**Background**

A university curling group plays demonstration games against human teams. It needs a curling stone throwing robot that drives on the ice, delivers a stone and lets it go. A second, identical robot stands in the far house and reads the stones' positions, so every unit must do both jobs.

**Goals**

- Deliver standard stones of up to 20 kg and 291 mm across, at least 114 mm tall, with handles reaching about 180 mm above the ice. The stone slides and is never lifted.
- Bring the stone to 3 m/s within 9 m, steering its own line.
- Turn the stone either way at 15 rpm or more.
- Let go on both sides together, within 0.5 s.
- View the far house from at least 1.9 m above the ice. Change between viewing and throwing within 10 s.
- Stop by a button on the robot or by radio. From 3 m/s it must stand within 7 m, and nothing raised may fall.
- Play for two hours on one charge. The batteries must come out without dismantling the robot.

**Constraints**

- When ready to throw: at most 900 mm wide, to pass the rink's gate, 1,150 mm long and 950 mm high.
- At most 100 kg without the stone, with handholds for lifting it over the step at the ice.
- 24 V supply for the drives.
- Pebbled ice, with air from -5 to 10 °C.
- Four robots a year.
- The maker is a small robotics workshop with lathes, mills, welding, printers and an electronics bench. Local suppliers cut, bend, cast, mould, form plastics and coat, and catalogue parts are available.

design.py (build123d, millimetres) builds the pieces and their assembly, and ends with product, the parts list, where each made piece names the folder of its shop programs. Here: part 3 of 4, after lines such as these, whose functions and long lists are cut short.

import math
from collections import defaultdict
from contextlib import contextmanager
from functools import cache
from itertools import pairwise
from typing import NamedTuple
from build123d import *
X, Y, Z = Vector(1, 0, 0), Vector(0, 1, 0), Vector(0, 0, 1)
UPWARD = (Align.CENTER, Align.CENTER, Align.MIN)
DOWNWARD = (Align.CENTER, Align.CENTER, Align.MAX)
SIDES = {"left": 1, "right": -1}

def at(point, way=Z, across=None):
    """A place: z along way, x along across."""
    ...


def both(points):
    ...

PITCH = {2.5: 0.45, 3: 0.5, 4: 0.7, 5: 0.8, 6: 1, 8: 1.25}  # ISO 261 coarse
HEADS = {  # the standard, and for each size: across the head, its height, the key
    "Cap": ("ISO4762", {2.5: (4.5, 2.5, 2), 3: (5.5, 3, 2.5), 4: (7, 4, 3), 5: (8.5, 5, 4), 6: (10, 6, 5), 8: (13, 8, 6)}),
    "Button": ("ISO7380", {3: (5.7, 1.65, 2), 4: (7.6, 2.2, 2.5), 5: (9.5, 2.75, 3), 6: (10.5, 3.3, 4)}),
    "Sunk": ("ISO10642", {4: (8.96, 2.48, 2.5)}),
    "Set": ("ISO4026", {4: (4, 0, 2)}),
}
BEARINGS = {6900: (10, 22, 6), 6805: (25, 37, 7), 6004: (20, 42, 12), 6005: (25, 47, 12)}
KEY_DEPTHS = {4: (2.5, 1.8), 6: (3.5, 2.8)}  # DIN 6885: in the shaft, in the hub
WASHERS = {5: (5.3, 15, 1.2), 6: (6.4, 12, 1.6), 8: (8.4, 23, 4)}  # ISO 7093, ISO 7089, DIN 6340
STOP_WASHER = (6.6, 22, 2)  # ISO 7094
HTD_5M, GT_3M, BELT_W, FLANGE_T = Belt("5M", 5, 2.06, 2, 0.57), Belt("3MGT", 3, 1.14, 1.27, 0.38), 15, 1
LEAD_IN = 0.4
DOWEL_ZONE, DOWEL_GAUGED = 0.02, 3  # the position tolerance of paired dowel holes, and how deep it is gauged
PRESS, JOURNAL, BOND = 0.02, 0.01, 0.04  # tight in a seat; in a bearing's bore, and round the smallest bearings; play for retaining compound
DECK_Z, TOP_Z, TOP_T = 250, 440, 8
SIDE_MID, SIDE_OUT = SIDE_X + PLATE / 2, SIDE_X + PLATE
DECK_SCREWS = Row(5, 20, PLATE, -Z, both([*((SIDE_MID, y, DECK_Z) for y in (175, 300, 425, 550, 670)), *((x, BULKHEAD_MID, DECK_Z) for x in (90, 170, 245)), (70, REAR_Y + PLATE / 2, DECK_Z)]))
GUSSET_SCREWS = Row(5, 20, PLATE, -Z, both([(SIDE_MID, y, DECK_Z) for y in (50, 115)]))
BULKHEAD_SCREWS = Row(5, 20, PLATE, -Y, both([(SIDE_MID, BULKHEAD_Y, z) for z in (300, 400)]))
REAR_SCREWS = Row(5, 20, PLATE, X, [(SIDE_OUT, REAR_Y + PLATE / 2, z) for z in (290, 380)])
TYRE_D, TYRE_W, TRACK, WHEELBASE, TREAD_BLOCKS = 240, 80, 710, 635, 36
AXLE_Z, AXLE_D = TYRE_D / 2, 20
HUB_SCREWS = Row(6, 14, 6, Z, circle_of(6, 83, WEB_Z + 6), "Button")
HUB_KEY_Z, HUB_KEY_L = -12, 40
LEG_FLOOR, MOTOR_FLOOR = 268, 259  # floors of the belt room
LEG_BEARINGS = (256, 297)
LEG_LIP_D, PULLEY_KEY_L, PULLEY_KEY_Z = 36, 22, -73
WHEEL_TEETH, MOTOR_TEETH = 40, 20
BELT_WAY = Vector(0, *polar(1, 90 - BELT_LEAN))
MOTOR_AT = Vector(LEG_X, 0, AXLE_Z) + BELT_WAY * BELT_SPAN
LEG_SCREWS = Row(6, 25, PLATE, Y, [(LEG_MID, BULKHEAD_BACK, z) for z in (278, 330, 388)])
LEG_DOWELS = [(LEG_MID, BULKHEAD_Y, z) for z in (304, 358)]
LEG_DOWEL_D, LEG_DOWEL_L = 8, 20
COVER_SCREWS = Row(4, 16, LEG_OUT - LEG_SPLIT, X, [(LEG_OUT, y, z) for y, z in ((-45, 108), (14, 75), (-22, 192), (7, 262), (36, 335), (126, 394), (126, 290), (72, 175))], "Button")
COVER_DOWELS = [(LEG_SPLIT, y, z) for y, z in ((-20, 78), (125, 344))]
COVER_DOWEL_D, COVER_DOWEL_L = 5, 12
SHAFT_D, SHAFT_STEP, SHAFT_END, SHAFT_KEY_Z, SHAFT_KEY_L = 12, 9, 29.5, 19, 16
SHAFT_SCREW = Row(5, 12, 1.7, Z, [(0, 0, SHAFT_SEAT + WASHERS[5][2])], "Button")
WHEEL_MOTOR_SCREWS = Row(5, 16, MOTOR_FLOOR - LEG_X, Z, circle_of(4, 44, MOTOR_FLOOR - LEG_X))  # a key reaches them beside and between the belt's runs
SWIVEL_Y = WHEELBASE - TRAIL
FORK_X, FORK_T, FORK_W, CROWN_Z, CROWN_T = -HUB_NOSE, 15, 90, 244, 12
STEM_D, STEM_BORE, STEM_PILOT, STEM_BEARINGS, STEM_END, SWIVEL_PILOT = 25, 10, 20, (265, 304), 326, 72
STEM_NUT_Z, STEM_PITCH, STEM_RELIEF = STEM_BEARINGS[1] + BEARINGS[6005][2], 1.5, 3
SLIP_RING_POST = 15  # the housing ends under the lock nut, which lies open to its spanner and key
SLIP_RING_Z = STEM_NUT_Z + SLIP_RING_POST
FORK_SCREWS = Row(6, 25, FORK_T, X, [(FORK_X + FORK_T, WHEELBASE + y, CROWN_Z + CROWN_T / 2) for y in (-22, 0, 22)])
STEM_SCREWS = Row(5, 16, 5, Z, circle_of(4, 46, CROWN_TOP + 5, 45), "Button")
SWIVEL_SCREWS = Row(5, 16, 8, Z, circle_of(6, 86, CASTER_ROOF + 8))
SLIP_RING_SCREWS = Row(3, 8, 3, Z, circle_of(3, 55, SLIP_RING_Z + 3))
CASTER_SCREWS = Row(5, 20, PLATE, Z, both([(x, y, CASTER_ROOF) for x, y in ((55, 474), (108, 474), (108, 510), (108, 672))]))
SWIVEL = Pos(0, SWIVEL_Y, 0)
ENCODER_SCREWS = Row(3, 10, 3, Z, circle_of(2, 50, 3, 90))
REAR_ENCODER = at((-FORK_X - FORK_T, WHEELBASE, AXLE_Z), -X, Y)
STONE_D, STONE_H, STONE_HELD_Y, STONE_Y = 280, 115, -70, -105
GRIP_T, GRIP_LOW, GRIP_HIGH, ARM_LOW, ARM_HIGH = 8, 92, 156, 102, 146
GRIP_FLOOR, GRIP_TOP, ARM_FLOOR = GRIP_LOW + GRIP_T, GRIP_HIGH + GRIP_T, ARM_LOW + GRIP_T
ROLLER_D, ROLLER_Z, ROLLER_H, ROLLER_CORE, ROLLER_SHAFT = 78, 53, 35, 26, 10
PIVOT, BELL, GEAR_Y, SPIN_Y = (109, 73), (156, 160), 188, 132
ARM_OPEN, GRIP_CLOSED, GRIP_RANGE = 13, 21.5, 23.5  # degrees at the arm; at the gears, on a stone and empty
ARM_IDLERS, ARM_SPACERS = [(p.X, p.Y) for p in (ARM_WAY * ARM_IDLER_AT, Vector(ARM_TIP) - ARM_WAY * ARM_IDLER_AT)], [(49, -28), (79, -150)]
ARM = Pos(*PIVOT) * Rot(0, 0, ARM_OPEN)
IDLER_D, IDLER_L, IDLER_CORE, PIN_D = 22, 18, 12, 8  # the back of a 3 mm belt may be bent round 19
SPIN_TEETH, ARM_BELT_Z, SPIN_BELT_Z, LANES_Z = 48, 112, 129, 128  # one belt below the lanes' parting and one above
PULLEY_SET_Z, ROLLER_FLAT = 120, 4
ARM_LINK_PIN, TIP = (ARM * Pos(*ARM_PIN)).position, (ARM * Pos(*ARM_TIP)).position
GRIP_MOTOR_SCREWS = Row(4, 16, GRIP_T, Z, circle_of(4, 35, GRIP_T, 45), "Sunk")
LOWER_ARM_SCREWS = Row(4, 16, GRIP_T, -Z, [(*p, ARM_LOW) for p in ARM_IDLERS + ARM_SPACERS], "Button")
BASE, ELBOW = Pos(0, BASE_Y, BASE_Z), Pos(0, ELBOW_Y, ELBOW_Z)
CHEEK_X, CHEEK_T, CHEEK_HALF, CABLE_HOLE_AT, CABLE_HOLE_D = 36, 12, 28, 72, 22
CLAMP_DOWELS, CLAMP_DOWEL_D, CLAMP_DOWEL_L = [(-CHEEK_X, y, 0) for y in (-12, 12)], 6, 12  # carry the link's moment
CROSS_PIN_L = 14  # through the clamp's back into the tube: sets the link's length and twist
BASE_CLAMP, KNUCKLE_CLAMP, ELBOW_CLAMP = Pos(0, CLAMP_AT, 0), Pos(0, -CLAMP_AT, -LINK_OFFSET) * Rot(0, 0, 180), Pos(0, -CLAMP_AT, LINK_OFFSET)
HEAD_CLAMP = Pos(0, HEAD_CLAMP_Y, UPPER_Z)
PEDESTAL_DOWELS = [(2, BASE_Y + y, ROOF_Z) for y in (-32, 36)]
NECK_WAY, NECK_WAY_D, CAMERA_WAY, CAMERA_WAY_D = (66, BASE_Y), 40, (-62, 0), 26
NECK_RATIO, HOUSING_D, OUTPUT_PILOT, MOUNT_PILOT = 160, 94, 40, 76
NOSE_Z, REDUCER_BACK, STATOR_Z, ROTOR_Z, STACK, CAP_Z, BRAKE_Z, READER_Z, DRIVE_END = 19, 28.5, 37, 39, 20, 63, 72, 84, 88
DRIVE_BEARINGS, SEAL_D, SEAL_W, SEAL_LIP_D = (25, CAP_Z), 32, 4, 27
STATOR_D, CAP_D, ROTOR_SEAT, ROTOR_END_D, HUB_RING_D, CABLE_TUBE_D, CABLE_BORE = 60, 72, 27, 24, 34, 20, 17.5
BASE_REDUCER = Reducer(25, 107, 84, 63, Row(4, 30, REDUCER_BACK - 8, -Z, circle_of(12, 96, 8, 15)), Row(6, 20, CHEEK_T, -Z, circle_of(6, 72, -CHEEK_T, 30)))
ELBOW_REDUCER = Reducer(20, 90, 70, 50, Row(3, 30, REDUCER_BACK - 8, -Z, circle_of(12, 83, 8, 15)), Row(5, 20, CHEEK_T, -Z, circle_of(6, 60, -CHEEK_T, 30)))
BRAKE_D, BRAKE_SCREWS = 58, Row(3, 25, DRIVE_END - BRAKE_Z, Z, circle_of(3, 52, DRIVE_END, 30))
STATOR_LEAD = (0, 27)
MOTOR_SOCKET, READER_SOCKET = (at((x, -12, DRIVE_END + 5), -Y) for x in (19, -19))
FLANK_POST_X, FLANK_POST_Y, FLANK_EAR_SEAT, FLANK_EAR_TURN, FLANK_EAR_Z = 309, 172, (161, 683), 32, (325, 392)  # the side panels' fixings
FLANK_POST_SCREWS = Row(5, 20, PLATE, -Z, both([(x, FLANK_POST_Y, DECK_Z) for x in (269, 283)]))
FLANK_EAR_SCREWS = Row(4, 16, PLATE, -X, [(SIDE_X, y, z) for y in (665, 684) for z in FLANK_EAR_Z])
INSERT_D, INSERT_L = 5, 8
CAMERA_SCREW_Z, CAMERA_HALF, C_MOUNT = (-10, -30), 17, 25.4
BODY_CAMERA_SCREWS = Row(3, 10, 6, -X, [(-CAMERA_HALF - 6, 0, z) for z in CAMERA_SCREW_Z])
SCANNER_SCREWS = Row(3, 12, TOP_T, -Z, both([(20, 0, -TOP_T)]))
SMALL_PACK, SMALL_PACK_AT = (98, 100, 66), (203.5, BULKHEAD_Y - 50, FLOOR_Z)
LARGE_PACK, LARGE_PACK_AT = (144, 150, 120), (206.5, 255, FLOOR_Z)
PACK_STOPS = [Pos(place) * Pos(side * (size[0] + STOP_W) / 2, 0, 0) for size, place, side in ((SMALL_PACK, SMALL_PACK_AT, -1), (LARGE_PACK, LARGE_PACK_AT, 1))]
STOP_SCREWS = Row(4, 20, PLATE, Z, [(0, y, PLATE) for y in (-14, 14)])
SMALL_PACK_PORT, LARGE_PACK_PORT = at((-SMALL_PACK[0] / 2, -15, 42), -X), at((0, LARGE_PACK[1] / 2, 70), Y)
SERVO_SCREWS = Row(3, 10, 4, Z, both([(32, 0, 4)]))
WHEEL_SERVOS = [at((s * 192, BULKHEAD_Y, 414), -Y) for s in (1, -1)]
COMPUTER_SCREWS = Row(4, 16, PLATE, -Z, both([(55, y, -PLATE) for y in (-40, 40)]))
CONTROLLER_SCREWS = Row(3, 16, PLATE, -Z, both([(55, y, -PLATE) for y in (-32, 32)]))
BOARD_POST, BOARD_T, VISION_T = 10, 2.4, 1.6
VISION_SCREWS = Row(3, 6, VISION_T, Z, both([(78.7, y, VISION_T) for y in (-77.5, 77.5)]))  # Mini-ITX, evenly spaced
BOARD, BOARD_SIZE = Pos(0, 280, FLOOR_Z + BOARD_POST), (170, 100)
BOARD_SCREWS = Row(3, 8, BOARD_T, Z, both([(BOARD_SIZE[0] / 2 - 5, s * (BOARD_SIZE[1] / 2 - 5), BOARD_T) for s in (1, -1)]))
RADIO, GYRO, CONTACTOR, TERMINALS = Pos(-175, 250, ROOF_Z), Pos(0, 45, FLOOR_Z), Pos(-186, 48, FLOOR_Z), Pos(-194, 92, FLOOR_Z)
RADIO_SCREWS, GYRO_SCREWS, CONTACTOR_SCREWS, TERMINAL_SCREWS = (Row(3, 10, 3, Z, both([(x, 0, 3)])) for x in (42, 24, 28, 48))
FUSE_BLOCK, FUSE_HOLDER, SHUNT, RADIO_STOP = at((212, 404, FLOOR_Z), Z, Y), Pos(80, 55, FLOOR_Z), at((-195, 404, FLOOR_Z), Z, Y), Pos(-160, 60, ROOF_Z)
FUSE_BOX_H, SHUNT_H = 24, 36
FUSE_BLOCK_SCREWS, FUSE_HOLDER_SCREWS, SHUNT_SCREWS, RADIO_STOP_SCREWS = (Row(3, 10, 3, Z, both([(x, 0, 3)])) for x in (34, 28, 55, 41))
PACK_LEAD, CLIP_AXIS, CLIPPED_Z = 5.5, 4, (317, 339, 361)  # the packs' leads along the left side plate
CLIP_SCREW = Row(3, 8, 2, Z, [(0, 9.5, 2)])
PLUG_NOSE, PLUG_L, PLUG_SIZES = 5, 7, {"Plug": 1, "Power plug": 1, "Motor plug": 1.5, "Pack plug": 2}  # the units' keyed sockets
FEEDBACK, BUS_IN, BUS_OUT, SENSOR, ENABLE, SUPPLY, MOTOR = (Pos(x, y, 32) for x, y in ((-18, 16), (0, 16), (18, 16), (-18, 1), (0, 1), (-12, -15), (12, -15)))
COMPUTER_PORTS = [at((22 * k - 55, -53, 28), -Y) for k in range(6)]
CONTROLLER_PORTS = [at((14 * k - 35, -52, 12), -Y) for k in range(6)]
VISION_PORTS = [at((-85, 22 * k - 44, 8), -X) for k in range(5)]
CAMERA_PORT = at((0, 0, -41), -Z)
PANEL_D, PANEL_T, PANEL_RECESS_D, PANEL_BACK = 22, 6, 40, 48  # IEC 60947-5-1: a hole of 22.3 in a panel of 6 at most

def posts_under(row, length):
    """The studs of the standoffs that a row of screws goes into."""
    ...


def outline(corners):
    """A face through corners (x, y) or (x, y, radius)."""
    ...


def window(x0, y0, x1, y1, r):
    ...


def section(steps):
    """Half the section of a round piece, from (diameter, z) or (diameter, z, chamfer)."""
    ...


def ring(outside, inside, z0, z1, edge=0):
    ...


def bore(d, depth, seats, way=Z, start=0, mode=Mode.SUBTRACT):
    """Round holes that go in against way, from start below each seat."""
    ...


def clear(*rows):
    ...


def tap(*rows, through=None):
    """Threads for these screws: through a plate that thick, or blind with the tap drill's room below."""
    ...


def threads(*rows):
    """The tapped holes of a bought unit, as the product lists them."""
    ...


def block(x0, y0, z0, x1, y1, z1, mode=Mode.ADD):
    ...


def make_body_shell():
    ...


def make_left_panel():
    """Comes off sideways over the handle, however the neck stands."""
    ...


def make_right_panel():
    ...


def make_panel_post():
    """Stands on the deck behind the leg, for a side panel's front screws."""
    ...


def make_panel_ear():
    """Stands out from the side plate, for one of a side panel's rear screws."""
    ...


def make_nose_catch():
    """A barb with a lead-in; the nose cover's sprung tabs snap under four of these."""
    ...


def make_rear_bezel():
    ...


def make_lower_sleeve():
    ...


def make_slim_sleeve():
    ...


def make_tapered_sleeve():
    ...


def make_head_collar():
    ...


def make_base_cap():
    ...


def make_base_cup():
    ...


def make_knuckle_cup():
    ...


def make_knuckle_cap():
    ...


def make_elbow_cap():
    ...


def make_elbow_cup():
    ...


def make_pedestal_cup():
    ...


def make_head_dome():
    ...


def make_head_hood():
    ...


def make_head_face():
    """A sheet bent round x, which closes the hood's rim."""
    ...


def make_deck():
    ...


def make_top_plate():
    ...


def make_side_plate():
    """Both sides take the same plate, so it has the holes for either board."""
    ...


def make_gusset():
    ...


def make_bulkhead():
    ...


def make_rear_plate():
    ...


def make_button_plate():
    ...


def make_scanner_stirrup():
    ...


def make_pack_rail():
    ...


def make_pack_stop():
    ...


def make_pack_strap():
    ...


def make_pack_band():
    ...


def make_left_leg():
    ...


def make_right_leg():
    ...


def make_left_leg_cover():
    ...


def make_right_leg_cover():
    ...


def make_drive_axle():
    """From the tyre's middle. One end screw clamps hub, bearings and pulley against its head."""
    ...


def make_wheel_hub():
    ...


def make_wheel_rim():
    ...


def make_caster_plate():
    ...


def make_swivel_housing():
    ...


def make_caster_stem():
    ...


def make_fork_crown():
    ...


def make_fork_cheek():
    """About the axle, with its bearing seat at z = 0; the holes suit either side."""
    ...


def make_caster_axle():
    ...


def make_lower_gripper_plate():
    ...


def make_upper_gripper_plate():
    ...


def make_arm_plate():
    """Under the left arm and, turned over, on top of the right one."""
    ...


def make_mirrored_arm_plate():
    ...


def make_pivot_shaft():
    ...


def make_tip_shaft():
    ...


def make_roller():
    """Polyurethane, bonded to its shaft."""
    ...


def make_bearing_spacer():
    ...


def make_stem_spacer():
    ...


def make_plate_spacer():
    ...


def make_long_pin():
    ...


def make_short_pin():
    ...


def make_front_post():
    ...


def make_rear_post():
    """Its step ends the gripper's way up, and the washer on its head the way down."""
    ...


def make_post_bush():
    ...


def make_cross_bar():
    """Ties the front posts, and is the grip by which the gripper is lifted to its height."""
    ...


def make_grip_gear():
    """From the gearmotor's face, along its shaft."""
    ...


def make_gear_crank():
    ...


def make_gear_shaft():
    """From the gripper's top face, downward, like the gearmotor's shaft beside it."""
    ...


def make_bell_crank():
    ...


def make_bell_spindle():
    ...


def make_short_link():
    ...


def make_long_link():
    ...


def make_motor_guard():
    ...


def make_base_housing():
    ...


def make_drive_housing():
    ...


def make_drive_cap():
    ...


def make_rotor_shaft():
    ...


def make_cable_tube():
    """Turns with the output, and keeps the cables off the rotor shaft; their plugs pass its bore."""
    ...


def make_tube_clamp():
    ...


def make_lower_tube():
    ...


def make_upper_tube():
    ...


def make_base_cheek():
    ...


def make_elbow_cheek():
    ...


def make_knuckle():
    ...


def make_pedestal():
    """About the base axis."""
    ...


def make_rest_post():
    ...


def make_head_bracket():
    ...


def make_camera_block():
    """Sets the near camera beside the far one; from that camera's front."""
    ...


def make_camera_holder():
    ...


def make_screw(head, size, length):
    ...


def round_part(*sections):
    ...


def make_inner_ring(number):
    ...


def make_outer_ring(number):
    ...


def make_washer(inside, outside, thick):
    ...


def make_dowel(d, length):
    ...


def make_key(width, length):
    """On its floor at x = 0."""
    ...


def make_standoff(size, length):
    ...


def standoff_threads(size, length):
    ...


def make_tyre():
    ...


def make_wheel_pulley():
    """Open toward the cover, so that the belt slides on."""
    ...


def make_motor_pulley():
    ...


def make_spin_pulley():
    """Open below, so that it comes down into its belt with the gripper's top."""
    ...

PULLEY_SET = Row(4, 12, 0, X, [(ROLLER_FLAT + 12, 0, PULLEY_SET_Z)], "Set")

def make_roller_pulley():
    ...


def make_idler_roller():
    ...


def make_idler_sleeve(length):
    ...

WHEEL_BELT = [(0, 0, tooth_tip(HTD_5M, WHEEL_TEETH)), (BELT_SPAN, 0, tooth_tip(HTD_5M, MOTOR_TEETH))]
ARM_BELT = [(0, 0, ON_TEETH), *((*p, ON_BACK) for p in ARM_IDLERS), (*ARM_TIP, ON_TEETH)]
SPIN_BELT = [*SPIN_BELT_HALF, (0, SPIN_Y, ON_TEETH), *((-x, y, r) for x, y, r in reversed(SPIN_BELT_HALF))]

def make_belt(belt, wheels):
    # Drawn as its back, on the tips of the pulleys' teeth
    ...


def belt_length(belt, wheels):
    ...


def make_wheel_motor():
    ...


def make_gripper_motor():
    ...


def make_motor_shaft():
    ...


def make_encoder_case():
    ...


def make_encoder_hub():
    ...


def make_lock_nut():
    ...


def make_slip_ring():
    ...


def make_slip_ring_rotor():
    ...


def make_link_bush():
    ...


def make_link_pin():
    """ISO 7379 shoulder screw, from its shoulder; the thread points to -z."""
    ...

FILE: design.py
def make_reducer_ring(reducer):
    """Flexspline, with the outer ring of the crossed-roller bearing."""
    _, outside, output, flexspline, ring_screws, _ = reducer
    with BuildPart() as fixed:
        revolve(section([(flexspline, 5), (flexspline + 1, 5), (flexspline + 1, 25.1), (output + 0.1, 25.1), (output + 0.1, 8), (outside, 8, 0.5), (outside, REDUCER_BACK, 0.5), (flexspline, REDUCER_BACK)]))
        clear(ring_screws)
    return fixed.part


def make_reducer_output(reducer):
    """Circular spline, with the inner ring of the crossed-roller bearing and the seat of the shaft's seal."""
    room = reducer.flexspline + 1.1
    with BuildPart() as output:
        revolve(section([(SEAL_D, -3, LEAD_IN), (OUTPUT_PILOT - 0.03, -3, 0.5), (OUTPUT_PILOT - 0.03, 0), (reducer.output, 0, 0.5), (reducer.output, 25), (room, 25), (room, 4), (OUTPUT_PILOT, 4),
                         (OUTPUT_PILOT, SEAL_W + 1.5), (SEAL_LIP_D, SEAL_W + 1.5), (SEAL_LIP_D, SEAL_W), (SEAL_D, SEAL_W)]))
        tap(reducer.output_screws)
    return output.part


def make_wave_generator(reducer):
    return round_part(ring(reducer.flexspline - 0.1, ROTOR_END_D, 6, 16, 0.5))


def make_shaft_seal(shaft_d):
    """Its lip is toward +z, and is drawn a little into the shaft."""
    outside = SEAL_D + 0.15
    return round_part(section([(shaft_d + 1, 0), (outside, 0), (outside, SEAL_W, 0.3), (SEAL_D - 2, SEAL_W), (SEAL_D - 2, 1.2), (shaft_d + 2.4, 1.2), (shaft_d + 1.6, 3.4), (shaft_d - 0.3, 2.8), (shaft_d + 1, 1.2)]))


def make_stator():
    with BuildPart() as stator:
        revolve(ring(STATOR_D - 0.05, 37, STATOR_Z, STATOR_Z + STACK))
        with Locations((0, 0, STATOR_Z + STACK)):
            with PolarLocations(23.5, 12):
                Box(8, 8, 3, align=UPWARD)
    return stator.part


def make_rotor():
    return round_part(ring(36, ROTOR_SEAT + 0.05, ROTOR_Z, STATOR_Z + STACK, 0.3))


def make_brake():
    with BuildPart() as brake:
        revolve(ring(BRAKE_D, HUB_RING_D + 0.1, BRAKE_Z, READER_Z))
        clear(BRAKE_SCREWS)
        bore(8, READER_Z - BRAKE_Z, [(*STATOR_LEAD, READER_Z)])
    return brake.part


def make_brake_hub():
    return round_part(ring(HUB_RING_D, ROTOR_END_D, BRAKE_Z + 1, READER_Z - 1))


def make_ring_reader():
    """The encoder's board, which also takes the tails of stator and brake to the motor socket."""
    with BuildPart() as reader:
        revolve(ring(BRAKE_D, HUB_RING_D + 0.1, READER_Z, DRIVE_END))
        with Locations(MOTOR_SOCKET, READER_SOCKET):
            Box(14, 10, 8, align=DOWNWARD)
        sockets(MOTOR_SOCKET, READER_SOCKET)
        clear(BRAKE_SCREWS)
    return reader.part


def make_encoder_ring():
    return round_part(ring(HUB_RING_D, ROTOR_END_D, READER_Z + 0.5, DRIVE_END - 0.5))


def plug_nose(size, less=0):
    """One corner is cut off, so that it goes in one way only."""
    x, y, corner = 4.5 * size - less, 2.5 * size - less, 2 * size
    return outline([(-x, -y), (x, -y), (x, y - corner), (x - corner, y), (-x, y)])


def sockets(*ports, kind="Plug"):
    for port in ports:
        extrude(port * plug_nose(PLUG_SIZES[kind], PRESS), -PLUG_NOSE * PLUG_SIZES[kind], mode=Mode.SUBTRACT)


def make_plug(size):
    with BuildPart() as plug:
        extrude(window(-6 * size, -4 * size, 6 * size, 4 * size, 1.5), PLUG_L * size)
        extrude(plug_nose(size), -PLUG_NOSE * size)
    return plug.part


def make_grommet(hole_d, length):
    return round_part(section([(hole_d - 4, -length, 0.5), (hole_d + 0.3, -length, 0.6), (hole_d + 0.3, 0), (hole_d + 4, 0), (hole_d + 4, 1.5, 0.5), (hole_d - 4, 1.5, 0.5)]))


def make_cable_clip():
    with BuildPart() as clip:
        extrude(window(-4, 0, 4, 13.5, 1), CLIP_SCREW.grip)
        bore(2 * CLIP_AXIS, 8, [(4, 0, CLIP_AXIS)], X, mode=Mode.ADD)
        block(-4, 0, 0, 4, CLIP_AXIS, CLIP_AXIS)
        bore(PACK_LEAD, 8, [(4, 0, CLIP_AXIS)], X)
        clear(CLIP_SCREW)
    return clip.part


def make_camera():
    """uEye SE, looking along z, on its foot toward -x."""
    with BuildPart() as camera:
        extrude(window(-CAMERA_HALF, -16, CAMERA_HALF, 16, 3), -41)
        bore(C_MOUNT, 6, [(0, 0, 0)])
        sockets(CAMERA_PORT)
        tap(BODY_CAMERA_SCREWS)
    return camera.part


def make_lens(steps):
    """On a C mount, 1 inch by 32; steps: (diameter, z) along its barrel."""
    d, front = steps[-1]
    return round_part(section([(0, -4), (C_MOUNT, -4), (C_MOUNT, 0), *steps, (d - 4, front), (d - 5, front - 3), (0, front - 1)]))


FAR_LENS = [(30, 0), (30, 12), (40, 16), (40, 34), (43, 34), (43, 48), (40, 48), (40, 70)]
NEAR_LENS = [(29, 0), (29, 14), (33, 14), (33, 24), (30, 24), (30, 32), (34, 34), (34, 45)]
WIDE_LENS = [(28, 0), (28, 5), (22, 7), (22, 28), (15, 30), (15, 38)]


def make_scanner():
    with BuildPart() as scanner:
        extrude(window(-25, -25, 25, 25, 4), 12)
        revolve(section([(0, 12), (48, 12), (46, 34), (52, 36), (52, 46), (48, 48), (46, 68, 3), (0, 68)]))
        tap(SCANNER_SCREWS)
    return scanner.part


def make_pack(size, port, kind):
    with BuildPart() as pack:
        Box(*size, align=UPWARD)
        fillet(pack.edges(), 6)
        sockets(port, kind=kind)
    return pack.part


def eared_box(length, width, high, screws):
    """A unit's case with a foot at each end."""
    extrude(window(-length / 2, -width / 2, length / 2, width / 2, 3), high)
    extrude(window(-screws.seats[0][0] - 4.5, -min(width / 2, 10), screws.seats[0][0] + 4.5, min(width / 2, 10), 2), screws.grip)
    clear(screws)


def make_servo_drive():
    signals = FEEDBACK, BUS_IN, BUS_OUT, SENSOR, ENABLE
    with BuildPart() as servo:
        eared_box(55, 46, 18, SERVO_SCREWS)
        with Locations(*signals, SUPPLY):
            Box(15, 12, 14, align=DOWNWARD)
        with Locations(MOTOR):
            Box(21, 15, 14, align=DOWNWARD)
        sockets(*signals, SUPPLY)
        sockets(MOTOR, kind="Motor plug")
        bore(10, 16, [(18, 1, 34)], mode=Mode.ADD)
    return servo.part


def make_computer():
    with BuildPart() as computer:
        extrude(window(-71, -53, 71, 53, 4), 73)
        with Locations((0, 0, 73)):
            with GridLocations(8, 1, 17, 1):
                Box(4, 110, 24, mode=Mode.SUBTRACT)
        sockets(*COMPUTER_PORTS)
        tap(COMPUTER_SCREWS)
    return computer.part


def make_controller():
    with BuildPart() as controller:
        extrude(window(-68, -44, 68, 44, 8), 25)
        extrude(Pos(0, 0, 24) * window(-35, -24, 35, 24, 3), 1, mode=Mode.SUBTRACT)
        block(-43, -52, 6, 43, -44, 18)
        sockets(*CONTROLLER_PORTS)
        tap(CONTROLLER_SCREWS)
    return controller.part


def make_vision_board():
    with BuildPart() as board:
        extrude(window(-85, -85, 85, 85, 3), VISION_T)
        block(-40, 0, VISION_T, 47, 50, 32)  # module under its heat sink
        bore(42, 4, [(4, 25, 32)])
        with Locations(VISION_PORTS):
            Box(16, 14, 19, align=DOWNWARD)
        sockets(*VISION_PORTS)
        clear(VISION_SCREWS)
    return board.part


def make_radio():
    with BuildPart() as radio:
        eared_box(72, 100, 24, RADIO_SCREWS)
        bore(9, 75, both([(22, 125, 12)]), Y, mode=Mode.ADD)
    return radio.part


def make_gyroscope():
    with BuildPart() as gyro:
        eared_box(38, 38, 22, GYRO_SCREWS)
    return gyro.part


def make_contactor():
    with BuildPart() as contactor:
        eared_box(44, 34, 24, CONTACTOR_SCREWS)
        extrude(Pos(0, 0, 24) * window(-20, -8, 20, 8, 3), 8)  # the cover over its studs
    return contactor.part


def make_fuse_box(length, width, screws):
    """With its lid on."""
    with BuildPart() as box:
        eared_box(length, width, 16, screws)
        extrude(Pos(0, 0, 16) * window(1 - length / 2, 1 - width / 2, length / 2 - 1, width / 2 - 1, 3), FUSE_BOX_H - 16)
    return box.part


def make_shunt():
    with BuildPart() as shunt:
        eared_box(100, 44, SHUNT_H, SHUNT_SCREWS)
        with Locations((10, 0, SHUNT_H)):
            with GridLocations(1, 8, 1, 5):
                Box(82, 4, 24, mode=Mode.SUBTRACT)
    return shunt.part


def make_radio_stop():
    with BuildPart() as receiver:
        eared_box(72, 46, 22, RADIO_STOP_SCREWS)
        bore(8, 70, [(-20, 93, 11)], Y, mode=Mode.ADD)
    return receiver.part


def make_terminal_strip():
    with BuildPart() as strip:
        eared_box(86, 22, 26, TERMINAL_SCREWS)
        with Locations((0, 0, 26)):
            with GridLocations(14, 1, 6, 1):
                Box(11, 24, 12, mode=Mode.SUBTRACT)
    return strip.part


def panel_part(*front):
    return revolve(section([(0, -PANEL_BACK), (20, -PANEL_BACK, 1), (20, -18), (PANEL_D, -18), (PANEL_D, 0), (30, 0), *front]))


def make_stop_button():
    with BuildPart() as button:
        panel_part((30, 12), (18, 14), (18, 22), (40, 22), (40, 30), (30, 35), (0, 36))
    return button.part


def make_main_switch():
    """Goes in from behind; its nut and knob follow from the front."""
    with BuildPart() as switch:
        extrude(Pos(0, 0, -PANEL_T) * window(-24, -28, 24, 28, 3), PANEL_T - PANEL_BACK)
        revolve(section([(0, -PANEL_T), (PANEL_D, -PANEL_T), (PANEL_D, 6, 0.8), (0, 6)]))
        block(-3, -3, 6, 3, 3, 17)
    return switch.part


def make_switch_knob():
    with BuildPart() as knob:
        revolve(ring(40, 0, 7, 18, 1.5))
        extrude(Pos(0, 0, 18) * window(-5, -18, 5, 18, 3), 14)
        block(PRESS - 3, PRESS - 3, 7, 3 - PRESS, 3 - PRESS, 17, Mode.SUBTRACT)
    return knob.part


def make_release_switch():
    with BuildPart() as switch:
        panel_part((30, 10, 2), (0, 10))
        extrude(Pos(0, 0, 10) * window(-3, -12, 3, 12, 2), 12)
    return switch.part


def make_charge_socket():
    with BuildPart() as socket:
        panel_part((30, 5, 1), (16, 5), (16, -10), (0, -10))
    return socket.part


def make_panel_nut():
    with BuildPart() as nut:
        with BuildSketch():
            RegularPolygon(13.5, 6, major_radius=False)
            Circle(PANEL_D / 2, mode=Mode.SUBTRACT)
        extrude(amount=4)
    return nut.part


def make_stone():
    r, band = STONE_D / 2, STONE_H / 2
    with BuildPart() as stone:
        with BuildSketch(Plane.XZ):
            with BuildLine():
                Polyline((88, STONE_H), (0, STONE_H), (0, 0), (66, 0))
                Spline((66, 0), (112, 9), (r - 5, band - 27), (r, band - 14), tangents=((1, 0), (0, 1)))
                Line((r, band - 14), (r, band + 16))
                Spline((r, band + 16), (r - 6, band + 34), (114, STONE_H - 6), (88, STONE_H), tangents=((0, 1), (-1, 0)))
            make_face()
        revolve()
    return stone.part


def make_stone_handle():
    with BuildPart() as handle:
        revolve(section([(0, 0), (200, 0), (196, 5), (170, 10), (0, 14)]))
        with BuildLine(Plane.XZ) as grip:
            FilletPolyline((-66, 4), (-44, 54), (62, 54), radius=24)
        with BuildSketch(Plane(grip.line @ 0, z_dir=grip.line % 0, x_dir=Y)):
            RectangleRounded(32, 24, 11)
        sweep()
        split(bisect_by=Plane.XY)
    return handle.part


def make_distribution_board():
    with BuildPart() as board:
        Box(*BOARD_SIZE, BOARD_T, align=UPWARD)
        bore(3.2, BOARD_T, BOARD_SCREWS.seats)
    return board.part


# ================================================================ parts list
MAKERS, PIECES = {}, {}
ALUMINIUM, SHEET, STEEL, STAINLESS, PRINTED = "aluminium 6061-T6", "aluminium 5052-H32", "steel C45", "stainless steel 303", "PETG"
ANODISED, BLACK, WHITE = "#1d1e21 anodised aluminium", "#1d1e21 paint", "#f4f4f6 paint"


def made(material, finish, *makers):
    for make in makers:
        folder = make.__name__.removeprefix("make_")
        name = folder.replace("_", " ").capitalize()
        MAKERS[name], PIECES[name] = make, {"folder": folder, "material": material, "finish": finish}


def bought(name, what, make, *sizes, **facts):
    MAKERS[name], PIECES[name] = lambda: make(*sizes), {"bought": what, **facts}
    return name


made(ALUMINIUM, ANODISED, make_deck, make_top_plate, make_side_plate, make_gusset, make_bulkhead, make_rear_plate, make_scanner_stirrup, make_pack_rail, make_pack_stop, make_left_leg, make_right_leg,
     make_left_leg_cover, make_right_leg_cover, make_wheel_hub, make_caster_plate, make_swivel_housing, make_fork_crown, make_fork_cheek, make_lower_gripper_plate, make_upper_gripper_plate,
     make_arm_plate, make_mirrored_arm_plate, make_plate_spacer, make_cross_bar, make_gear_crank, make_bell_crank, make_bell_spindle, make_short_link, make_long_link, make_drive_housing,
     make_base_housing, make_panel_post, make_panel_ear, make_button_plate,
     make_drive_cap, make_tube_clamp, make_lower_tube, make_upper_tube, make_base_cheek, make_elbow_cheek, make_knuckle, make_pedestal, make_rest_post)
made(ALUMINIUM, "aluminium", make_wheel_rim, make_stem_spacer, make_cable_tube, make_post_bush, make_head_bracket, make_camera_block)
made(SHEET, "#c8403c paint", make_pack_strap, make_pack_band)
made(STEEL, "blackened steel", make_drive_axle, make_caster_axle, make_caster_stem, make_grip_gear, make_rotor_shaft)
made(STAINLESS, "stainless steel", make_pivot_shaft, make_tip_shaft, make_gear_shaft, make_bearing_spacer, make_long_pin, make_short_pin, make_front_post, make_rear_post)
made("acetal (POM)", "black plastic", make_rear_bezel)
made("TPU", "#d9dcb8 plastic", make_roller)
made("ABS", WHITE, make_body_shell, make_left_panel, make_right_panel, make_nose_catch)
made("acrylic", "#17181c plastic", make_head_face)
made(PRINTED, WHITE, make_head_dome, make_head_hood, make_head_collar, make_slim_sleeve, make_tapered_sleeve, make_lower_sleeve, make_base_cap, make_base_cup, make_knuckle_cup, make_knuckle_cap,
     make_elbow_cup, make_elbow_cap, make_pedestal_cup, make_camera_holder)
made(PRINTED, "black plastic", make_motor_guard)
made("FR4", "#1f5a34 plastic", make_distribution_board)
for name in ("Body shell", "Left panel", "Right panel", "Head dome", "Head hood"):
    PIECES[name]["inside"] = BLACK
PIECES["Caster stem"]["threads"] = [{"male": True, "d": STEM_D, "pitch": STEM_PITCH, "from": (0, 0, STEM_NUT_Z), "to": (0, 0, STEM_END)}]


def dowelled(mouths, inward):
    """Dowel holes that are held to a close position, so that both pins of a pair go in."""
    return {"general": "ISO 2768-mK", "features": [{"at": Vector(p) + inward * DOWEL_GAUGED, "size": "H7", "position": DOWEL_ZONE} for p in mouths]}


TOLERANCES = {
    **{f"{name.capitalize()} leg": dowelled([(side * x, y, z) for x, y, z in LEG_DOWELS], -Y) for name, side in SIDES.items()},
    "Top plate": dowelled(PEDESTAL_DOWELS, -Z),
    "Pedestal": dowelled([Vector(p) - BASE.position for p in PEDESTAL_DOWELS], Z),
    "Tube clamp": dowelled(CLAMP_DOWELS, X),
    **{name: dowelled([(clamp * Pos(p)).position for p in CLAMP_DOWELS], -clamp.x_axis.direction)
       for name, clamp in (("Base cheek", BASE_CLAMP), ("Elbow cheek", ELBOW_CLAMP), ("Knuckle", KNUCKLE_CLAMP), ("Head bracket", HEAD_CLAMP))},
}

PANEL_THREAD = {"d": PANEL_D, "pitch": 1.5}
PANEL_BARREL = [{"male": True, **PANEL_THREAD, "from": (0, 0, 0), "to": (0, 0, -18)}]
LENS_MOUNT = {"d": C_MOUNT, "pitch": C_MOUNT / 32}
for number in BEARINGS:
    bought(f"Inner ring {number}", f"BEARING {number}", make_inner_ring, number)
    bought(f"Outer ring {number}", f"BEARING {number}", make_outer_ring, number)
for name in ("Inner ring 6805", "Outer ring 6805"):  # the rotors' bearings have the wider clearance, for their fits and the rink's cold
    PIECES[name].update(bought="BEARING 6805 C3", material="steel", finish="steel")
for name, what, make, screws, grams in (
        ("Wheel motor", "brushless geared motor 24 V 200 W, 0.99 N m peak, planetary 5:1, power-off brake 0.5 N m, encoder 10000", make_wheel_motor, WHEEL_MOTOR_SCREWS, 1720),
        ("Grip motor", "brushless geared motor 24 V 70 W, planetary 156:1, encoder", make_gripper_motor, GRIP_MOTOR_SCREWS, 750),
        ("Spin motor", "brushless geared motor 24 V 50 W, planetary 53:1, encoder", make_gripper_motor, GRIP_MOTOR_SCREWS, 700)):
    bought(name, what, make, material="steel", finish="#2a2b2e paint", grams=grams, threads=threads(screws))
    bought(f"{name} shaft", what, make_motor_shaft, material="steel", finish="steel", grams=60, threads=threads(SHAFT_SCREW))
for names, reducer, weights in ((("Base reducer ring", "Base reducer output", "Base wave generator"), BASE_REDUCER, (480, 560, 160)), (("Reducer ring", "Reducer output", "Wave generator"), ELBOW_REDUCER, (300, 330, 90))):
    for name, make, grams in zip(names, (make_reducer_ring, make_reducer_output, make_wave_generator), weights):
        bought(name, f"strain wave reducer size {reducer.size}, {NECK_RATIO}:1, with crossed-roller bearing and lip seal", make, reducer, material="steel", finish="steel", grams=grams)
    PIECES[names[1]]["threads"] = threads(reducer.output_screws)
for name, shaft_d in (("Output seal", ROTOR_END_D), ("Motor seal", BEARINGS[6805][0])):
    bought(name, f"shaft seal G {shaft_d} x {SEAL_D} x {SEAL_W}, NBR", make_shaft_seal, shaft_d, material="rubber NBR", finish="black rubber")
for name, what, make, finish, grams in (
        ("Stator", "frameless brushless motor 60 mm, 24 V 150 W, 0.75 N m", make_stator, "copper", 240), ("Rotor", "frameless brushless motor 60 mm, 24 V 150 W, 0.75 N m", make_rotor, "steel", 65),
        ("Brake", "power-off brake 24 V 6 W, 0.8 N m", make_brake, "blackened steel", 150), ("Brake hub", "power-off brake 24 V 6 W, 0.8 N m", make_brake_hub, "steel", 25),
        ("Ring reader", "multi-turn absolute ring encoder 5 V", make_ring_reader, "green plastic", 15), ("Encoder ring", "multi-turn absolute ring encoder 5 V", make_encoder_ring, "steel", 8),
        ("Encoder case", "hollow-shaft encoder 5 V, bore 8 with clamp ring", make_encoder_case, "black plastic", 45), ("Encoder hub", "hollow-shaft encoder 5 V, bore 8 with clamp ring", make_encoder_hub, "aluminium", 6),
        ("Slip ring", "capsule slip ring, 6 ways 2 A", make_slip_ring, "black plastic", 30), ("Slip ring rotor", "capsule slip ring, 6 ways 2 A", make_slip_ring_rotor, "black plastic", 5),
        ("Servo drive", "servo drive Gold Solo Whistle 24 V 20 A, with safe torque off and brake output", make_servo_drive, "#39403c plastic", 106), ("Vision board", "vision computer Jetson TX2 12 V 15 W", make_vision_board, "#24402c plastic", 480),
        ("Radio", "USB Wi-Fi radio 5 V 2.5 W", make_radio, "#d8d8d8 plastic", 220), ("Gyroscope", "gyroscope 5 V", make_gyroscope, "#303236 plastic", 55),
        ("Shunt regulator", "shunt regulator for 24 V, cuts in at 31 V, 1.5 ohm, 640 W peak", make_shunt, "aluminium", 320), ("Radio stop", "radio stop receiver 24 V, safety contact 6 A", make_radio_stop, "#d8b92a plastic", 110),
        ("Contactor", "contactor 24 V 50 A, with terminal cover", make_contactor, "#a8413f plastic", 130), ("Terminal strip", "fused terminal strip 12 V 10 A, 6 ways", make_terminal_strip, "#c9c9cc plastic", 90)):
    bought(name, what, make, finish=finish, grams=grams)
bought("Tyre", "solid rubber press-on tyre 240 x 80 for a rim of 140", make_tyre, material="rubber", finish="#34353b rubber", grams=2500)
bought("Wheel pulley", f"pulley HTD 5M, {WHEEL_TEETH} teeth, one flange, bore 20 with keyway", make_wheel_pulley, material="aluminium", finish="aluminium")
bought("Motor pulley", f"pulley HTD 5M, {MOTOR_TEETH} teeth, bore 12 with keyway", make_motor_pulley, material="aluminium", finish="aluminium")
bought("Spin pulley", f"pulley 3MGT, {SPIN_TEETH} teeth, one flange, bore 12 with keyway", make_spin_pulley, material="aluminium", finish=ANODISED)
bought("Roller pulley", f"double pulley 3MGT, {SPIN_TEETH} teeth, for two belts of {BELT_W}, bore 10", make_roller_pulley, material="aluminium", finish=ANODISED,
       threads=[{"male": False, "d": 4, "pitch": PITCH[4], "from": (ROLLER_SHAFT / 2, 0, PULLEY_SET_Z), "to": (17, 0, PULLEY_SET_Z)}])
for name, belt, wheels in (("Wheel belt", HTD_5M, WHEEL_BELT), ("Arm belt", GT_3M, ARM_BELT), ("Spin belt", GT_3M, SPIN_BELT)):
    bought(name, f"toothed belt {belt_length(belt, wheels)}-{belt.name}-{BELT_W}", make_belt, belt, wheels, material="rubber", finish="black rubber")
IDLER = f"plain idler {IDLER_D} x {IDLER_L} on two ball bearings, bore {PIN_D}"
bought("Idler roller", IDLER, make_idler_roller, material="aluminium", finish=ANODISED, grams=16)
bought("Idler core", IDLER, make_idler_sleeve, IDLER_L, material="steel", finish="steel", grams=8)
bought("Hub key", f"key DIN 6885 A 6 x 6 x {HUB_KEY_L}", make_key, 6, HUB_KEY_L, material="steel", finish="steel")
bought("Pulley key", f"key DIN 6885 A 6 x 6 x {PULLEY_KEY_L}", make_key, 6, PULLEY_KEY_L, material="steel", finish="steel")
bought("Shaft key", f"key DIN 6885 A 4 x 4 x {SHAFT_KEY_L}", make_key, 4, SHAFT_KEY_L, material="steel", finish="steel")
bought("Large dowel", f"ISO2338 {LEG_DOWEL_D}x{LEG_DOWEL_L}", make_dowel, LEG_DOWEL_D, LEG_DOWEL_L)
bought("Small dowel", f"ISO2338 {COVER_DOWEL_D}x{COVER_DOWEL_L}", make_dowel, COVER_DOWEL_D, COVER_DOWEL_L)
bought("Clamp dowel", f"ISO2338 {CLAMP_DOWEL_D}x{CLAMP_DOWEL_L}", make_dowel, CLAMP_DOWEL_D, CLAMP_DOWEL_L)
bought("Cross pin", f"ISO2338 {CLAMP_DOWEL_D}x{CROSS_PIN_L}", make_dowel, CLAMP_DOWEL_D, CROSS_PIN_L)
bought("Stop washer", "extra large washer ISO 7094, 6.6 x 22", make_washer, *STOP_WASHER, material="steel", finish="zinc steel")
bought("Washer M5", "large washer ISO 7093, 5.3 x 15", make_washer, *WASHERS[5], material="steel", finish="zinc steel")
bought("Washer M6", "ISO7089 M6", make_washer, *WASHERS[6])
bought("Washer M8", "heavy washer DIN 6340, 8.4 x 23 x 4", make_washer, *WASHERS[8], material="steel", finish="blackened steel")
bought("Lock nut", "self-locking shaft nut KMK 5", make_lock_nut, material="steel", finish="steel", threads=[{"male": False, "d": STEM_D, "pitch": STEM_PITCH, "from": (0, 0, 0), "to": (0, 0, 9)}])
bought("Link bush", "flanged sintered bronze bush 6 x 8", make_link_bush, material="bronze", finish="bronze")
bought("Link pin", "shoulder screw ISO 7379, 6 x 10, M5", make_link_pin, material="steel", finish="blackened steel", threads=[{"male": True, "d": 5, "pitch": PITCH[5], "from": (0, 0, 0), "to": (0, 0, -8)}])
bought("Insert", f"INSERT M4x{INSERT_L}", round_part, ring(INSERT_D, 4, -INSERT_L, 0))
bought("Grommet", "rubber grommet sleeve 8 x 4.5", round_part, ring(8.2, 4.5, CAP_Z, BRAKE_Z, 0.5), material="rubber", finish="black rubber")
bought("Cheek grommet", f"rubber grommet sleeve {CABLE_HOLE_D} x {CHEEK_T}", make_grommet, CABLE_HOLE_D, CHEEK_T, material="rubber", finish="black rubber")
bought("Plate grommet", f"rubber grommet sleeve {CAMERA_WAY_D} x {TOP_T}", make_grommet, CAMERA_WAY_D, TOP_T, material="rubber", finish="black rubber")
bought("Neck grommet", f"rubber grommet sleeve {NECK_WAY_D} x {TOP_T}", make_grommet, NECK_WAY_D, TOP_T, material="rubber", finish="black rubber")
bought("Cable clip", f"nylon P-clip for a cable of {PACK_LEAD}", make_cable_clip, finish="black plastic", grams=1)
bought("Rubber rest", "FOOT 20x6", round_part, section([(0, 0), (20, 0), (16.8, -6), (0, -6)]))
bought("Camera", "USB camera uEye SE 5 V", make_camera, material="aluminium", finish="#2c2d30 paint", grams=75, threads=[*threads(BODY_CAMERA_SCREWS), {"male": False, **LENS_MOUNT, "from": (0, 0, 0), "to": (0, 0, -6)}])
for name, what, steps, grams in (("Far lens", "zoom lens, C mount", FAR_LENS, 150), ("Near lens", "wide lens, C mount", NEAR_LENS, 80), ("Wide lens", "fisheye lens, C mount", WIDE_LENS, 40)):
    bought(name, what, make_lens, steps, material="aluminium", finish="#111114 paint", grams=grams, threads=[{"male": True, **LENS_MOUNT, "from": (0, 0, 0), "to": (0, 0, -4)}])
for name, rating, finish, grams in (("Plug", "30 V 3 A", "#e6e3d8", 2), ("Power plug", "60 V 15 A, 30 A peak", "black", 3), ("Motor plug", "60 V 23 A", "#2f7d45", 6), ("Pack plug", "60 V 60 A", "#d8b92a", 12)):
    bought(name, f"keyed cable plug {rating}", make_plug, PLUG_SIZES[name], finish=f"{finish} plastic", grams=grams)
bought("Fuse block", "covered fuse block 58 V with minus bar, fuses 40 A and 10 A", make_fuse_box, 56, 36, FUSE_BLOCK_SCREWS, finish="black plastic", grams=90)
bought("Fuse holder", "covered fuse holder 32 V, fuse 10 A", make_fuse_box, 44, 20, FUSE_HOLDER_SCREWS, finish="black plastic", grams=20)
bought("Scanner", "USB laser scanner 5 V 2.5 W", make_scanner, finish="#2b2d31 plastic", grams=130, threads=threads(SCANNER_SCREWS))
bought("Computer", "box computer eBOX560 12 V 25 W", make_computer, material="aluminium", finish="#3b3d42 paint", grams=1000, threads=threads(COMPUTER_SCREWS))
bought("Controller", "real-time controller myRIO 12 V 14 W", make_controller, finish="#3a3d42 plastic", grams=193, threads=threads(CONTROLLER_SCREWS))
bought("Drive pack", "lithium-ion battery pack 24 V 30 Ah with protection board and thermistor", make_pack, LARGE_PACK, LARGE_PACK_PORT, "Pack plug", finish="#c9ccd4 plastic", grams=4800)
bought("Control pack", "lithium-ion battery pack 12 V 14 Ah with protection board and thermistor", make_pack, SMALL_PACK, SMALL_PACK_PORT, "Power plug", finish="#e4e4e8 plastic", grams=1100)
bought("Stop button", "emergency stop button, latching, 24 V 6 A", make_stop_button, finish="#d02a22 plastic", grams=60, threads=PANEL_BARREL)
bought("Main switch", "two-pole main switch 48 V 63 A", make_main_switch, finish="black plastic", grams=180, threads=[{"male": True, **PANEL_THREAD, "from": (0, 0, 6), "to": (0, 0, -PANEL_T)}])
bought("Switch knob", "knob for a square spindle of 6", make_switch_knob, finish="#d02a22 plastic", grams=15)
bought("Release switch", "selector switch 24 V 6 A, springs back to the middle", make_release_switch, finish="black plastic", grams=45, threads=PANEL_BARREL)
bought("Socket cap", "rubber cap for the charging socket", round_part, section([(0, -3), (16.3, -3, 0.6), (16.3, 5), (30, 5), (30, 8, 1), (0, 8)]), material="rubber", finish="black rubber")
bought("Charge socket", "keyed charging socket, 4 shrouded poles 10 A", make_charge_socket, finish="nickel", grams=35, threads=PANEL_BARREL)
bought("Panel nut", "panel nut M22 x 1.5", make_panel_nut, material="brass", finish="nickel", threads=[{"male": False, **PANEL_THREAD, "from": (0, 0, 0), "to": (0, 0, 4)}])
bought("Stone", "curling stone", make_stone, material="granite", finish="#8e9396 paint", grams=19000, prop=True)
bought("Stone handle", "curling stone", make_stone_handle, finish="#c53a45 plastic", grams=500, prop=True)

# ================================================================ where each copy goes, in the order of assembly
PLACES, BODIES, JOINS, STEPS = defaultdict(list), defaultdict(list, frame=[]), [], [[]]
JOINTS, STOPS, LOOPS, COUPLES, DRIVES = [], [], [], [], []
HERE, CLEAR_OF_ALL = Location(), 900


def add_copy(name, place, body):
    PLACES[name].append(place)
    BODIES[body].append(copy := f"{name}-{len(PLACES[name])}")
    return copy


def step(copies, way, travel):
    STEPS[-1].append({"put": copies, "from": way, "travel": travel or CLEAR_OF_ALL})


def put(name, place=HERE, way=Z, body="frame", travel=None, **joins):
    """One copy, which comes from way; joins: press=copy, glue=copy."""
    step([copy := add_copy(name, place, body)], way, travel)
    JOINS.extend([copy, other, how] for how, other in joins.items())
    return copy


def put_all(name, places, way=Z, body="frame", travel=None):
    step(copies := [add_copy(name, place, body) for place in places], way, travel)
    return copies


def put_unit(place, way, travel=None, **bodies):
    """The parts of a bought unit, each on its body."""
    step(copies := [add_copy(name.replace("_", " "), place, body) for name, body in bodies.items()], way, travel)
    return copies


def put_belt(name, place, body="frame"):
    STEPS[-1].append({"put": [copy := add_copy(name, place, body)], "in_place": "wound"})
    return copy


def bearing(number, place, way, housing, outer_body, inner_body):
    outer, inner = put_unit(place, way, **{f"Outer_ring_{number}": outer_body, f"Inner_ring_{number}": inner_body})
    JOINS.append([outer, housing, "press"])
    return inner


def screws(row, body="frame", beyond=2):
    # Set screws, link pins and the screws of wheels, cranks and neck drives take threadlocker, which is no join here
    name = bought(f"{row.head} screw M{row.size}x{row.length}", f"{HEADS[row.head][0]} M{row.size}x{row.length}", make_screw, row.head, row.size, row.length, finish="blackened steel" if row.head == "Cap" else "stainless steel")
    return put_all(name, [at(s, row.way) for s in row.seats], row.way, body, row.length + beyond)


def end_screw(row, body):
    """Washer and screw in the end of that body's shaft, with threadlocker."""
    put(f"Washer M{row.size}", at(Vector(row.seats[0]) - row.way * WASHERS[row.size][2], row.way), row.way, body)
    JOINS.append([*screws(row, body), next(copy for copy in BODIES[body] if " shaft-" in copy or " axle-" in copy), "glue"])


def standoffs(row, length):
    name = bought(f"Standoff M{row.size}x{length}", f"hexagon standoff M{row.size} x {length}, male and female", make_standoff, row.size, length, material="brass", finish="nickel", threads=standoff_threads(row.size, length))
    put_all(name, [at(s, row.way) for s in posts_under(row, length).seats], row.way, travel=8)


def plug_in(unit, place, ports, body="frame", kind="Plug"):
    for port in ports:
        put(kind, place * port, (place * port).z_axis.direction, body, PLUG_NOSE * PLUG_SIZES[kind] + 2, press=unit)  # it latches


def servo_drive(place, *ports):
    servo = screwed("Servo drive", place, SERVO_SCREWS, place.z_axis.direction)
    for kind, used in (("Plug", [FEEDBACK, BUS_IN, ENABLE, *ports]), ("Power plug", [SUPPLY]), ("Motor plug", [MOTOR])):
        plug_in(servo, place, used, kind=kind)


def screwed(name, place, row, way=Z, body="frame"):
    copy = put(name, place, way, body)
    screws(row.moved(place), body)
    return copy


@contextmanager
def group(name, way, travel=None):
    STEPS.append([])
    yield
    steps = STEPS.pop()
    STEPS[-1].append({"group": name, "steps": steps})
    step([f"@{name}"], way, travel)


def hinge(name, on, point, axis, **more):
    JOINTS.append({"name": name, "type": "hinge", "on": on, "moves": name, "at": Vector(point), "axis": axis, **more})


def keyed(name, place, shaft_d, width, z, shaft, body):
    return put(name, place * Pos(shaft_d / 2 - KEY_DEPTHS[width][0], 0, z), place.x_axis.direction, body, 8, press=shaft)


def gearmotor(name, place, on, body):
    """A gearmotor with its key."""
    way = place.z_axis.direction
    with group(f"{body} gearmotor", -way):
        case, shaft = put_unit(place, way, **{name: on, f"{name}_shaft": body})
        keyed("Shaft key", place, SHAFT_D, 4, SHAFT_KEY_Z, shaft, body)
    return [case, shaft]


def wheel_place(side):
    return at((side * TRACK / 2, 0, AXLE_Z), X * side, Z)


def build_wheel(place, body):
    way = place.z_axis.direction
    rim = put("Wheel rim", place, way, body)
    tyre = put("Tyre", place, -way, body, press=rim)
    screwed("Wheel hub", place, HUB_SCREWS, way, body)
    return tyre


SIDE_PLACES = [HERE, Pos(-2 * SIDE_MID, 0, 0)]


def build_frame():
    put("Deck")
    screwed("Caster plate", HERE, CASTER_SCREWS)
    for (name, side), place in zip(SIDES.items(), SIDE_PLACES):
        with group(f"{name} side plate", Z):
            put("Side plate", place)
            put_all("Panel ear", [at((0, 0, z), Z * side, X * side) for z in FLANK_EAR_Z], X * side)
            screws(FLANK_EAR_SCREWS.on(side))
    put("Bulkhead")
    put("Rear plate")
    for row in (DECK_SCREWS, BULKHEAD_SCREWS, REAR_SCREWS, REAR_SCREWS.on(-1)):
        screws(row)
    screwed("Contactor", CONTACTOR, CONTACTOR_SCREWS)
    screwed("Terminal strip", TERMINALS, TERMINAL_SCREWS)
    screwed("Fuse holder", FUSE_HOLDER, FUSE_HOLDER_SCREWS)
    screwed("Pack stop", PACK_STOPS[0], STOP_SCREWS)
    for place in WHEEL_SERVOS:
        servo_drive(place)


def fit_legs():
    for name, side in SIDES.items():
        build_leg(name, side)
    put_all("Gusset", SIDE_PLACES, -Y)
    screws(GUSSET_SCREWS)
    put_all("Panel post", [at((0, FLANK_POST_Y * (1 - side), 0), Z, X * side) for side in SIDES.values()])
    screws(FLANK_POST_SCREWS)


def build_leg(name, side):
    out, wheel, motor = X * side, f"{name} wheel", f"{name} motor"
    on_axle = lambda x: at((side * x, 0, AXLE_Z), out, Z)
    motor_place = at((side * MOTOR_AT.X, MOTOR_AT.Y, MOTOR_AT.Z), out, BELT_WAY)
    with group(f"{name} leg", -Y):
        case = put(f"{name.capitalize()} leg", way=out)
        for row, d, length, kind, way in ((LEG_DOWELS, LEG_DOWEL_D, LEG_DOWEL_L, "Large", Y), (COVER_DOWELS, COVER_DOWEL_D, COVER_DOWEL_L, "Small", out)):
            for x, y, z in row:
                put(f"{kind} dowel", at(Vector(side * x, y, z) - way * length / 2, way), way, press=case)
        inner = bearing(6004, on_axle(LEG_BEARINGS[0]), out, case, "frame", wheel)
        axle = put("Drive axle", wheel_place(side), -out, wheel, press=inner)
        keyed("Pulley key", wheel_place(side), AXLE_D, 6, PULLEY_KEY_Z, axle, wheel)
        large = put("Wheel pulley", on_axle(LEG_FLOOR), out, wheel)
        by = gearmotor("Wheel motor", motor_place, "frame", motor)
        small = put("Motor pulley", motor_place, out, motor)
        end_screw(SHAFT_SCREW.moved(motor_place), motor)
        belt = put_belt("Wheel belt", at((side * ((LEG_FLOOR + LEG_BEARINGS[1] - 1 - BELT_W) / 2), 0, AXLE_Z), out, BELT_WAY))
        screws(WHEEL_MOTOR_SCREWS.moved(motor_place))  # with the motor drawn back and the belt taut
        with group(f"{name} leg cover", out):
            cover = put(f"{name.capitalize()} leg cover", way=out)
            bearing(6004, on_axle(LEG_BEARINGS[1]), -out, cover, "frame", wheel)
        screws(COVER_SCREWS.on(side))
        keyed("Hub key", wheel_place(side), AXLE_D, 6, HUB_KEY_Z, axle, wheel)
    screws(LEG_SCREWS.on(side))
    hinge(wheel, "frame", wheel_place(side).position, X)
    hinge(motor, "frame", motor_place.position, X)
    COUPLES.append({"follows": motor, "drive": wheel, "between": [small, large], "belt": belt})
    DRIVES.append({"joint": wheel, "by": by, "rated": 4.5, "peak": 9, "speed": 1680, "brake": True})


def build_caster():
    wheel = at((0, WHEELBASE, AXLE_Z), X, Z)
    with group("swivel housing", Z):
        housing = put("Swivel housing", SWIVEL)
        bearing(6005, SWIVEL * Pos(0, 0, STEM_BEARINGS[0]), -Z, housing, "frame", "swivel")
        put("Stem spacer", SWIVEL * Pos(0, 0, STEM_BEARINGS[0] + BEARINGS[6005][2]), body="swivel")
        bearing(6005, SWIVEL * Pos(0, 0, STEM_BEARINGS[1]), Z, housing, "frame", "swivel")
    screws(SWIVEL_SCREWS.moved(SWIVEL))
    with group("caster", -Z):
        with group("rear wheel", X):
            build_wheel(wheel, "rear wheel")
            with group("caster axle", X):
                axle = put("Caster axle", wheel, X, "rear wheel")
                keyed("Hub key", wheel, AXLE_D, 6, HUB_KEY_Z, axle, "rear wheel")
        for side in (1, -1):
            place = at((side * FORK_X, WHEELBASE, AXLE_Z), X * side, Y * side)
            with group(f"fork cheek {side}", X * side):
                JOINS.append([bearing(6004, place, X * -side, put("Fork cheek", place, X, "swivel"), "swivel", "rear wheel"), axle, "press"])
        put("Fork crown", body="swivel")
        for side in (1, -1):
            screws(FORK_SCREWS.on(side), "swivel")
        stem = screwed("Caster stem", SWIVEL, STEM_SCREWS, body="swivel")
        JOINS.append([put_unit(REAR_ENCODER, -X, Encoder_case="swivel", Encoder_hub="rear wheel")[1], axle, "clamp"])
        screws(ENCODER_SCREWS.moved(REAR_ENCODER), "swivel")
    put("Lock nut", SWIVEL * Pos(0, 0, STEM_NUT_Z), body="swivel")
    standoffs(SLIP_RING_SCREWS.moved(SWIVEL), SLIP_RING_POST)
    JOINS.append([put_unit(SWIVEL * Pos(0, 0, SLIP_RING_Z), Z, Slip_ring="frame", Slip_ring_rotor="swivel")[1], stem, "press"])  # by a rubber sleeve
    screws(SLIP_RING_SCREWS.moved(SWIVEL))
    hinge("swivel", "frame", (0, SWIVEL_Y, STEM_BEARINGS[0]), Z)
    hinge("rear wheel", "swivel", wheel.position, X)


def on_side(point, side, z=0):
    x, y, *_ = point
    return Vector(side * x, y, z)


def arm_place(side, z):
    """The right arm is the left one's mirror image: its flat parts are turned over."""
    return ARM * Pos(0, 0, z) if side > 0 else Rot(0, 180, 0) * ARM * Pos(0, 0, -z)


def outward(point):
    return at(point, Z, X * math.copysign(1, point.X))


def build_roller(shaft_name, point, body):
    with group(body, -Z):
        shaft = put(shaft_name, outward(point), body=body)
        put("Roller", Pos(point), -Z, body, glue=shaft)
    return shaft


def roller_pulley(point, body):
    copy = put("Roller pulley", outward(point), body=body)
    screws(PULLEY_SET.moved(outward(point)), body)
    return copy


def idler(point, z, top, on):
    """On the pin that stands at point, from z upward, with sleeves that fill the rest up to top."""
    def sleeve_between(low, high):
        if high > low:
            put(bought(f"Sleeve {high - low:g}", f"spacer sleeve {IDLER_CORE} x {PIN_D} x {high - low:g}", make_idler_sleeve, high - low, material="aluminium", finish=ANODISED), Pos(point.X, point.Y, low), body=on)

    name = f"idler {sum(j['name'].startswith('idler') for j in JOINTS) + 1}"
    hinge(name, on, (point.X, point.Y, z + IDLER_L / 2), Z)
    sleeve_between(point.Z, z)
    roller, _ = put_unit(Pos(point.X, point.Y, z), Z, Idler_roller=name, Idler_core=on)
    sleeve_between(z + IDLER_L, top)
    return name, roller


def on_belt_back(idlers, drive, pulley, belt):
    COUPLES.extend({"follows": name, "drive": drive, "between": [copy, pulley], "belt": belt, "crossed": True} for name, copy in idlers)


def build_link(name, kind, start, end, on, to):
    place = at(start, Z, end - start)
    with group(name, (end - start).normalized() if kind == "Short" else outward(start).x_axis.direction, 200):
        bar = put(f"{kind} link", place, body=name)
        for point in (start, end):
            put("Link bush", Pos(point), body=name, press=bar)
    for point, body in ((start, on), (end, to)):
        put("Link pin", at((point.X, point.Y, ARM_HIGH), -Z), -Z, body, 20)
    hinge(name, on, start, Z)
    LOOPS.append({"between": [name, to], "at": end, "axis": Z})


def arm_plate(side, upper):
    """With its two bearings."""
    name = next(n for n, s in SIDES.items() if s == side)
    arm, turn = f"{name} arm", Pos(on_side(PIVOT, side)) * Rot(0, 0, side * ARM_OPEN)
    place, z, way = (Pos(0, 0, ARM_HIGH + GRIP_T) * Rot(0, 180, 0), ARM_HIGH, -Z) if upper else (Pos(0, 0, ARM_LOW), ARM_FLOOR - BEARINGS[6900][2], Z)
    plate = put(("Arm plate", "Mirrored arm plate")[::side][upper], turn * place, body=arm)
    for point, roller in ((PIVOT, "rear"), (TIP, "tip")):
        bearing(6900, Pos(on_side(point, side, z)), way, plate, arm, f"{name} {roller} roller")


def open_arm(name, side):
    """Lower plate, tip roller, pulleys, belt and idlers, on the pivot shaft."""
    arm, rear, tip = f"{name} arm", f"{name} rear roller", f"{name} tip roller"
    pivot, end = on_side(PIVOT, side), on_side(TIP, side)
    pins = [on_side((ARM * Pos(*p)).position, side, ARM_FLOOR) for p in ARM_IDLERS + ARM_SPACERS]
    put("Bearing spacer", Pos(pivot + Z * GRIP_FLOOR), body=rear)
    with group(f"{arm} lower plate", Z):
        arm_plate(side, upper=False)
        put_all("Short pin", [Pos(p) for p in pins], body=arm)
        screws(LOWER_ARM_SCREWS.moved(ARM).on(side), arm)
    build_roller("Tip shaft", end, tip)
    pulleys = [roller_pulley(end, tip), roller_pulley(pivot, rear)]
    idlers = [idler(point, ARM_FLOOR, ARM_HIGH, arm) for point in pins[:len(ARM_IDLERS)]]
    belt = put_belt("Arm belt", arm_place(side, ARM_BELT_Z + BELT_W * (side < 0)), arm)
    hinge(arm, "gripper", pivot + Z * LANES_Z, Z)
    hinge(rear, "gripper", pivot + Z * LANES_Z, Z)
    hinge(tip, arm, end + Z * LANES_Z, Z)
    COUPLES.append({"follows": tip, "drive": rear, "between": pulleys, "belt": belt})
    on_belt_back(idlers, rear, pulleys[1], belt)
    return pulleys[1]
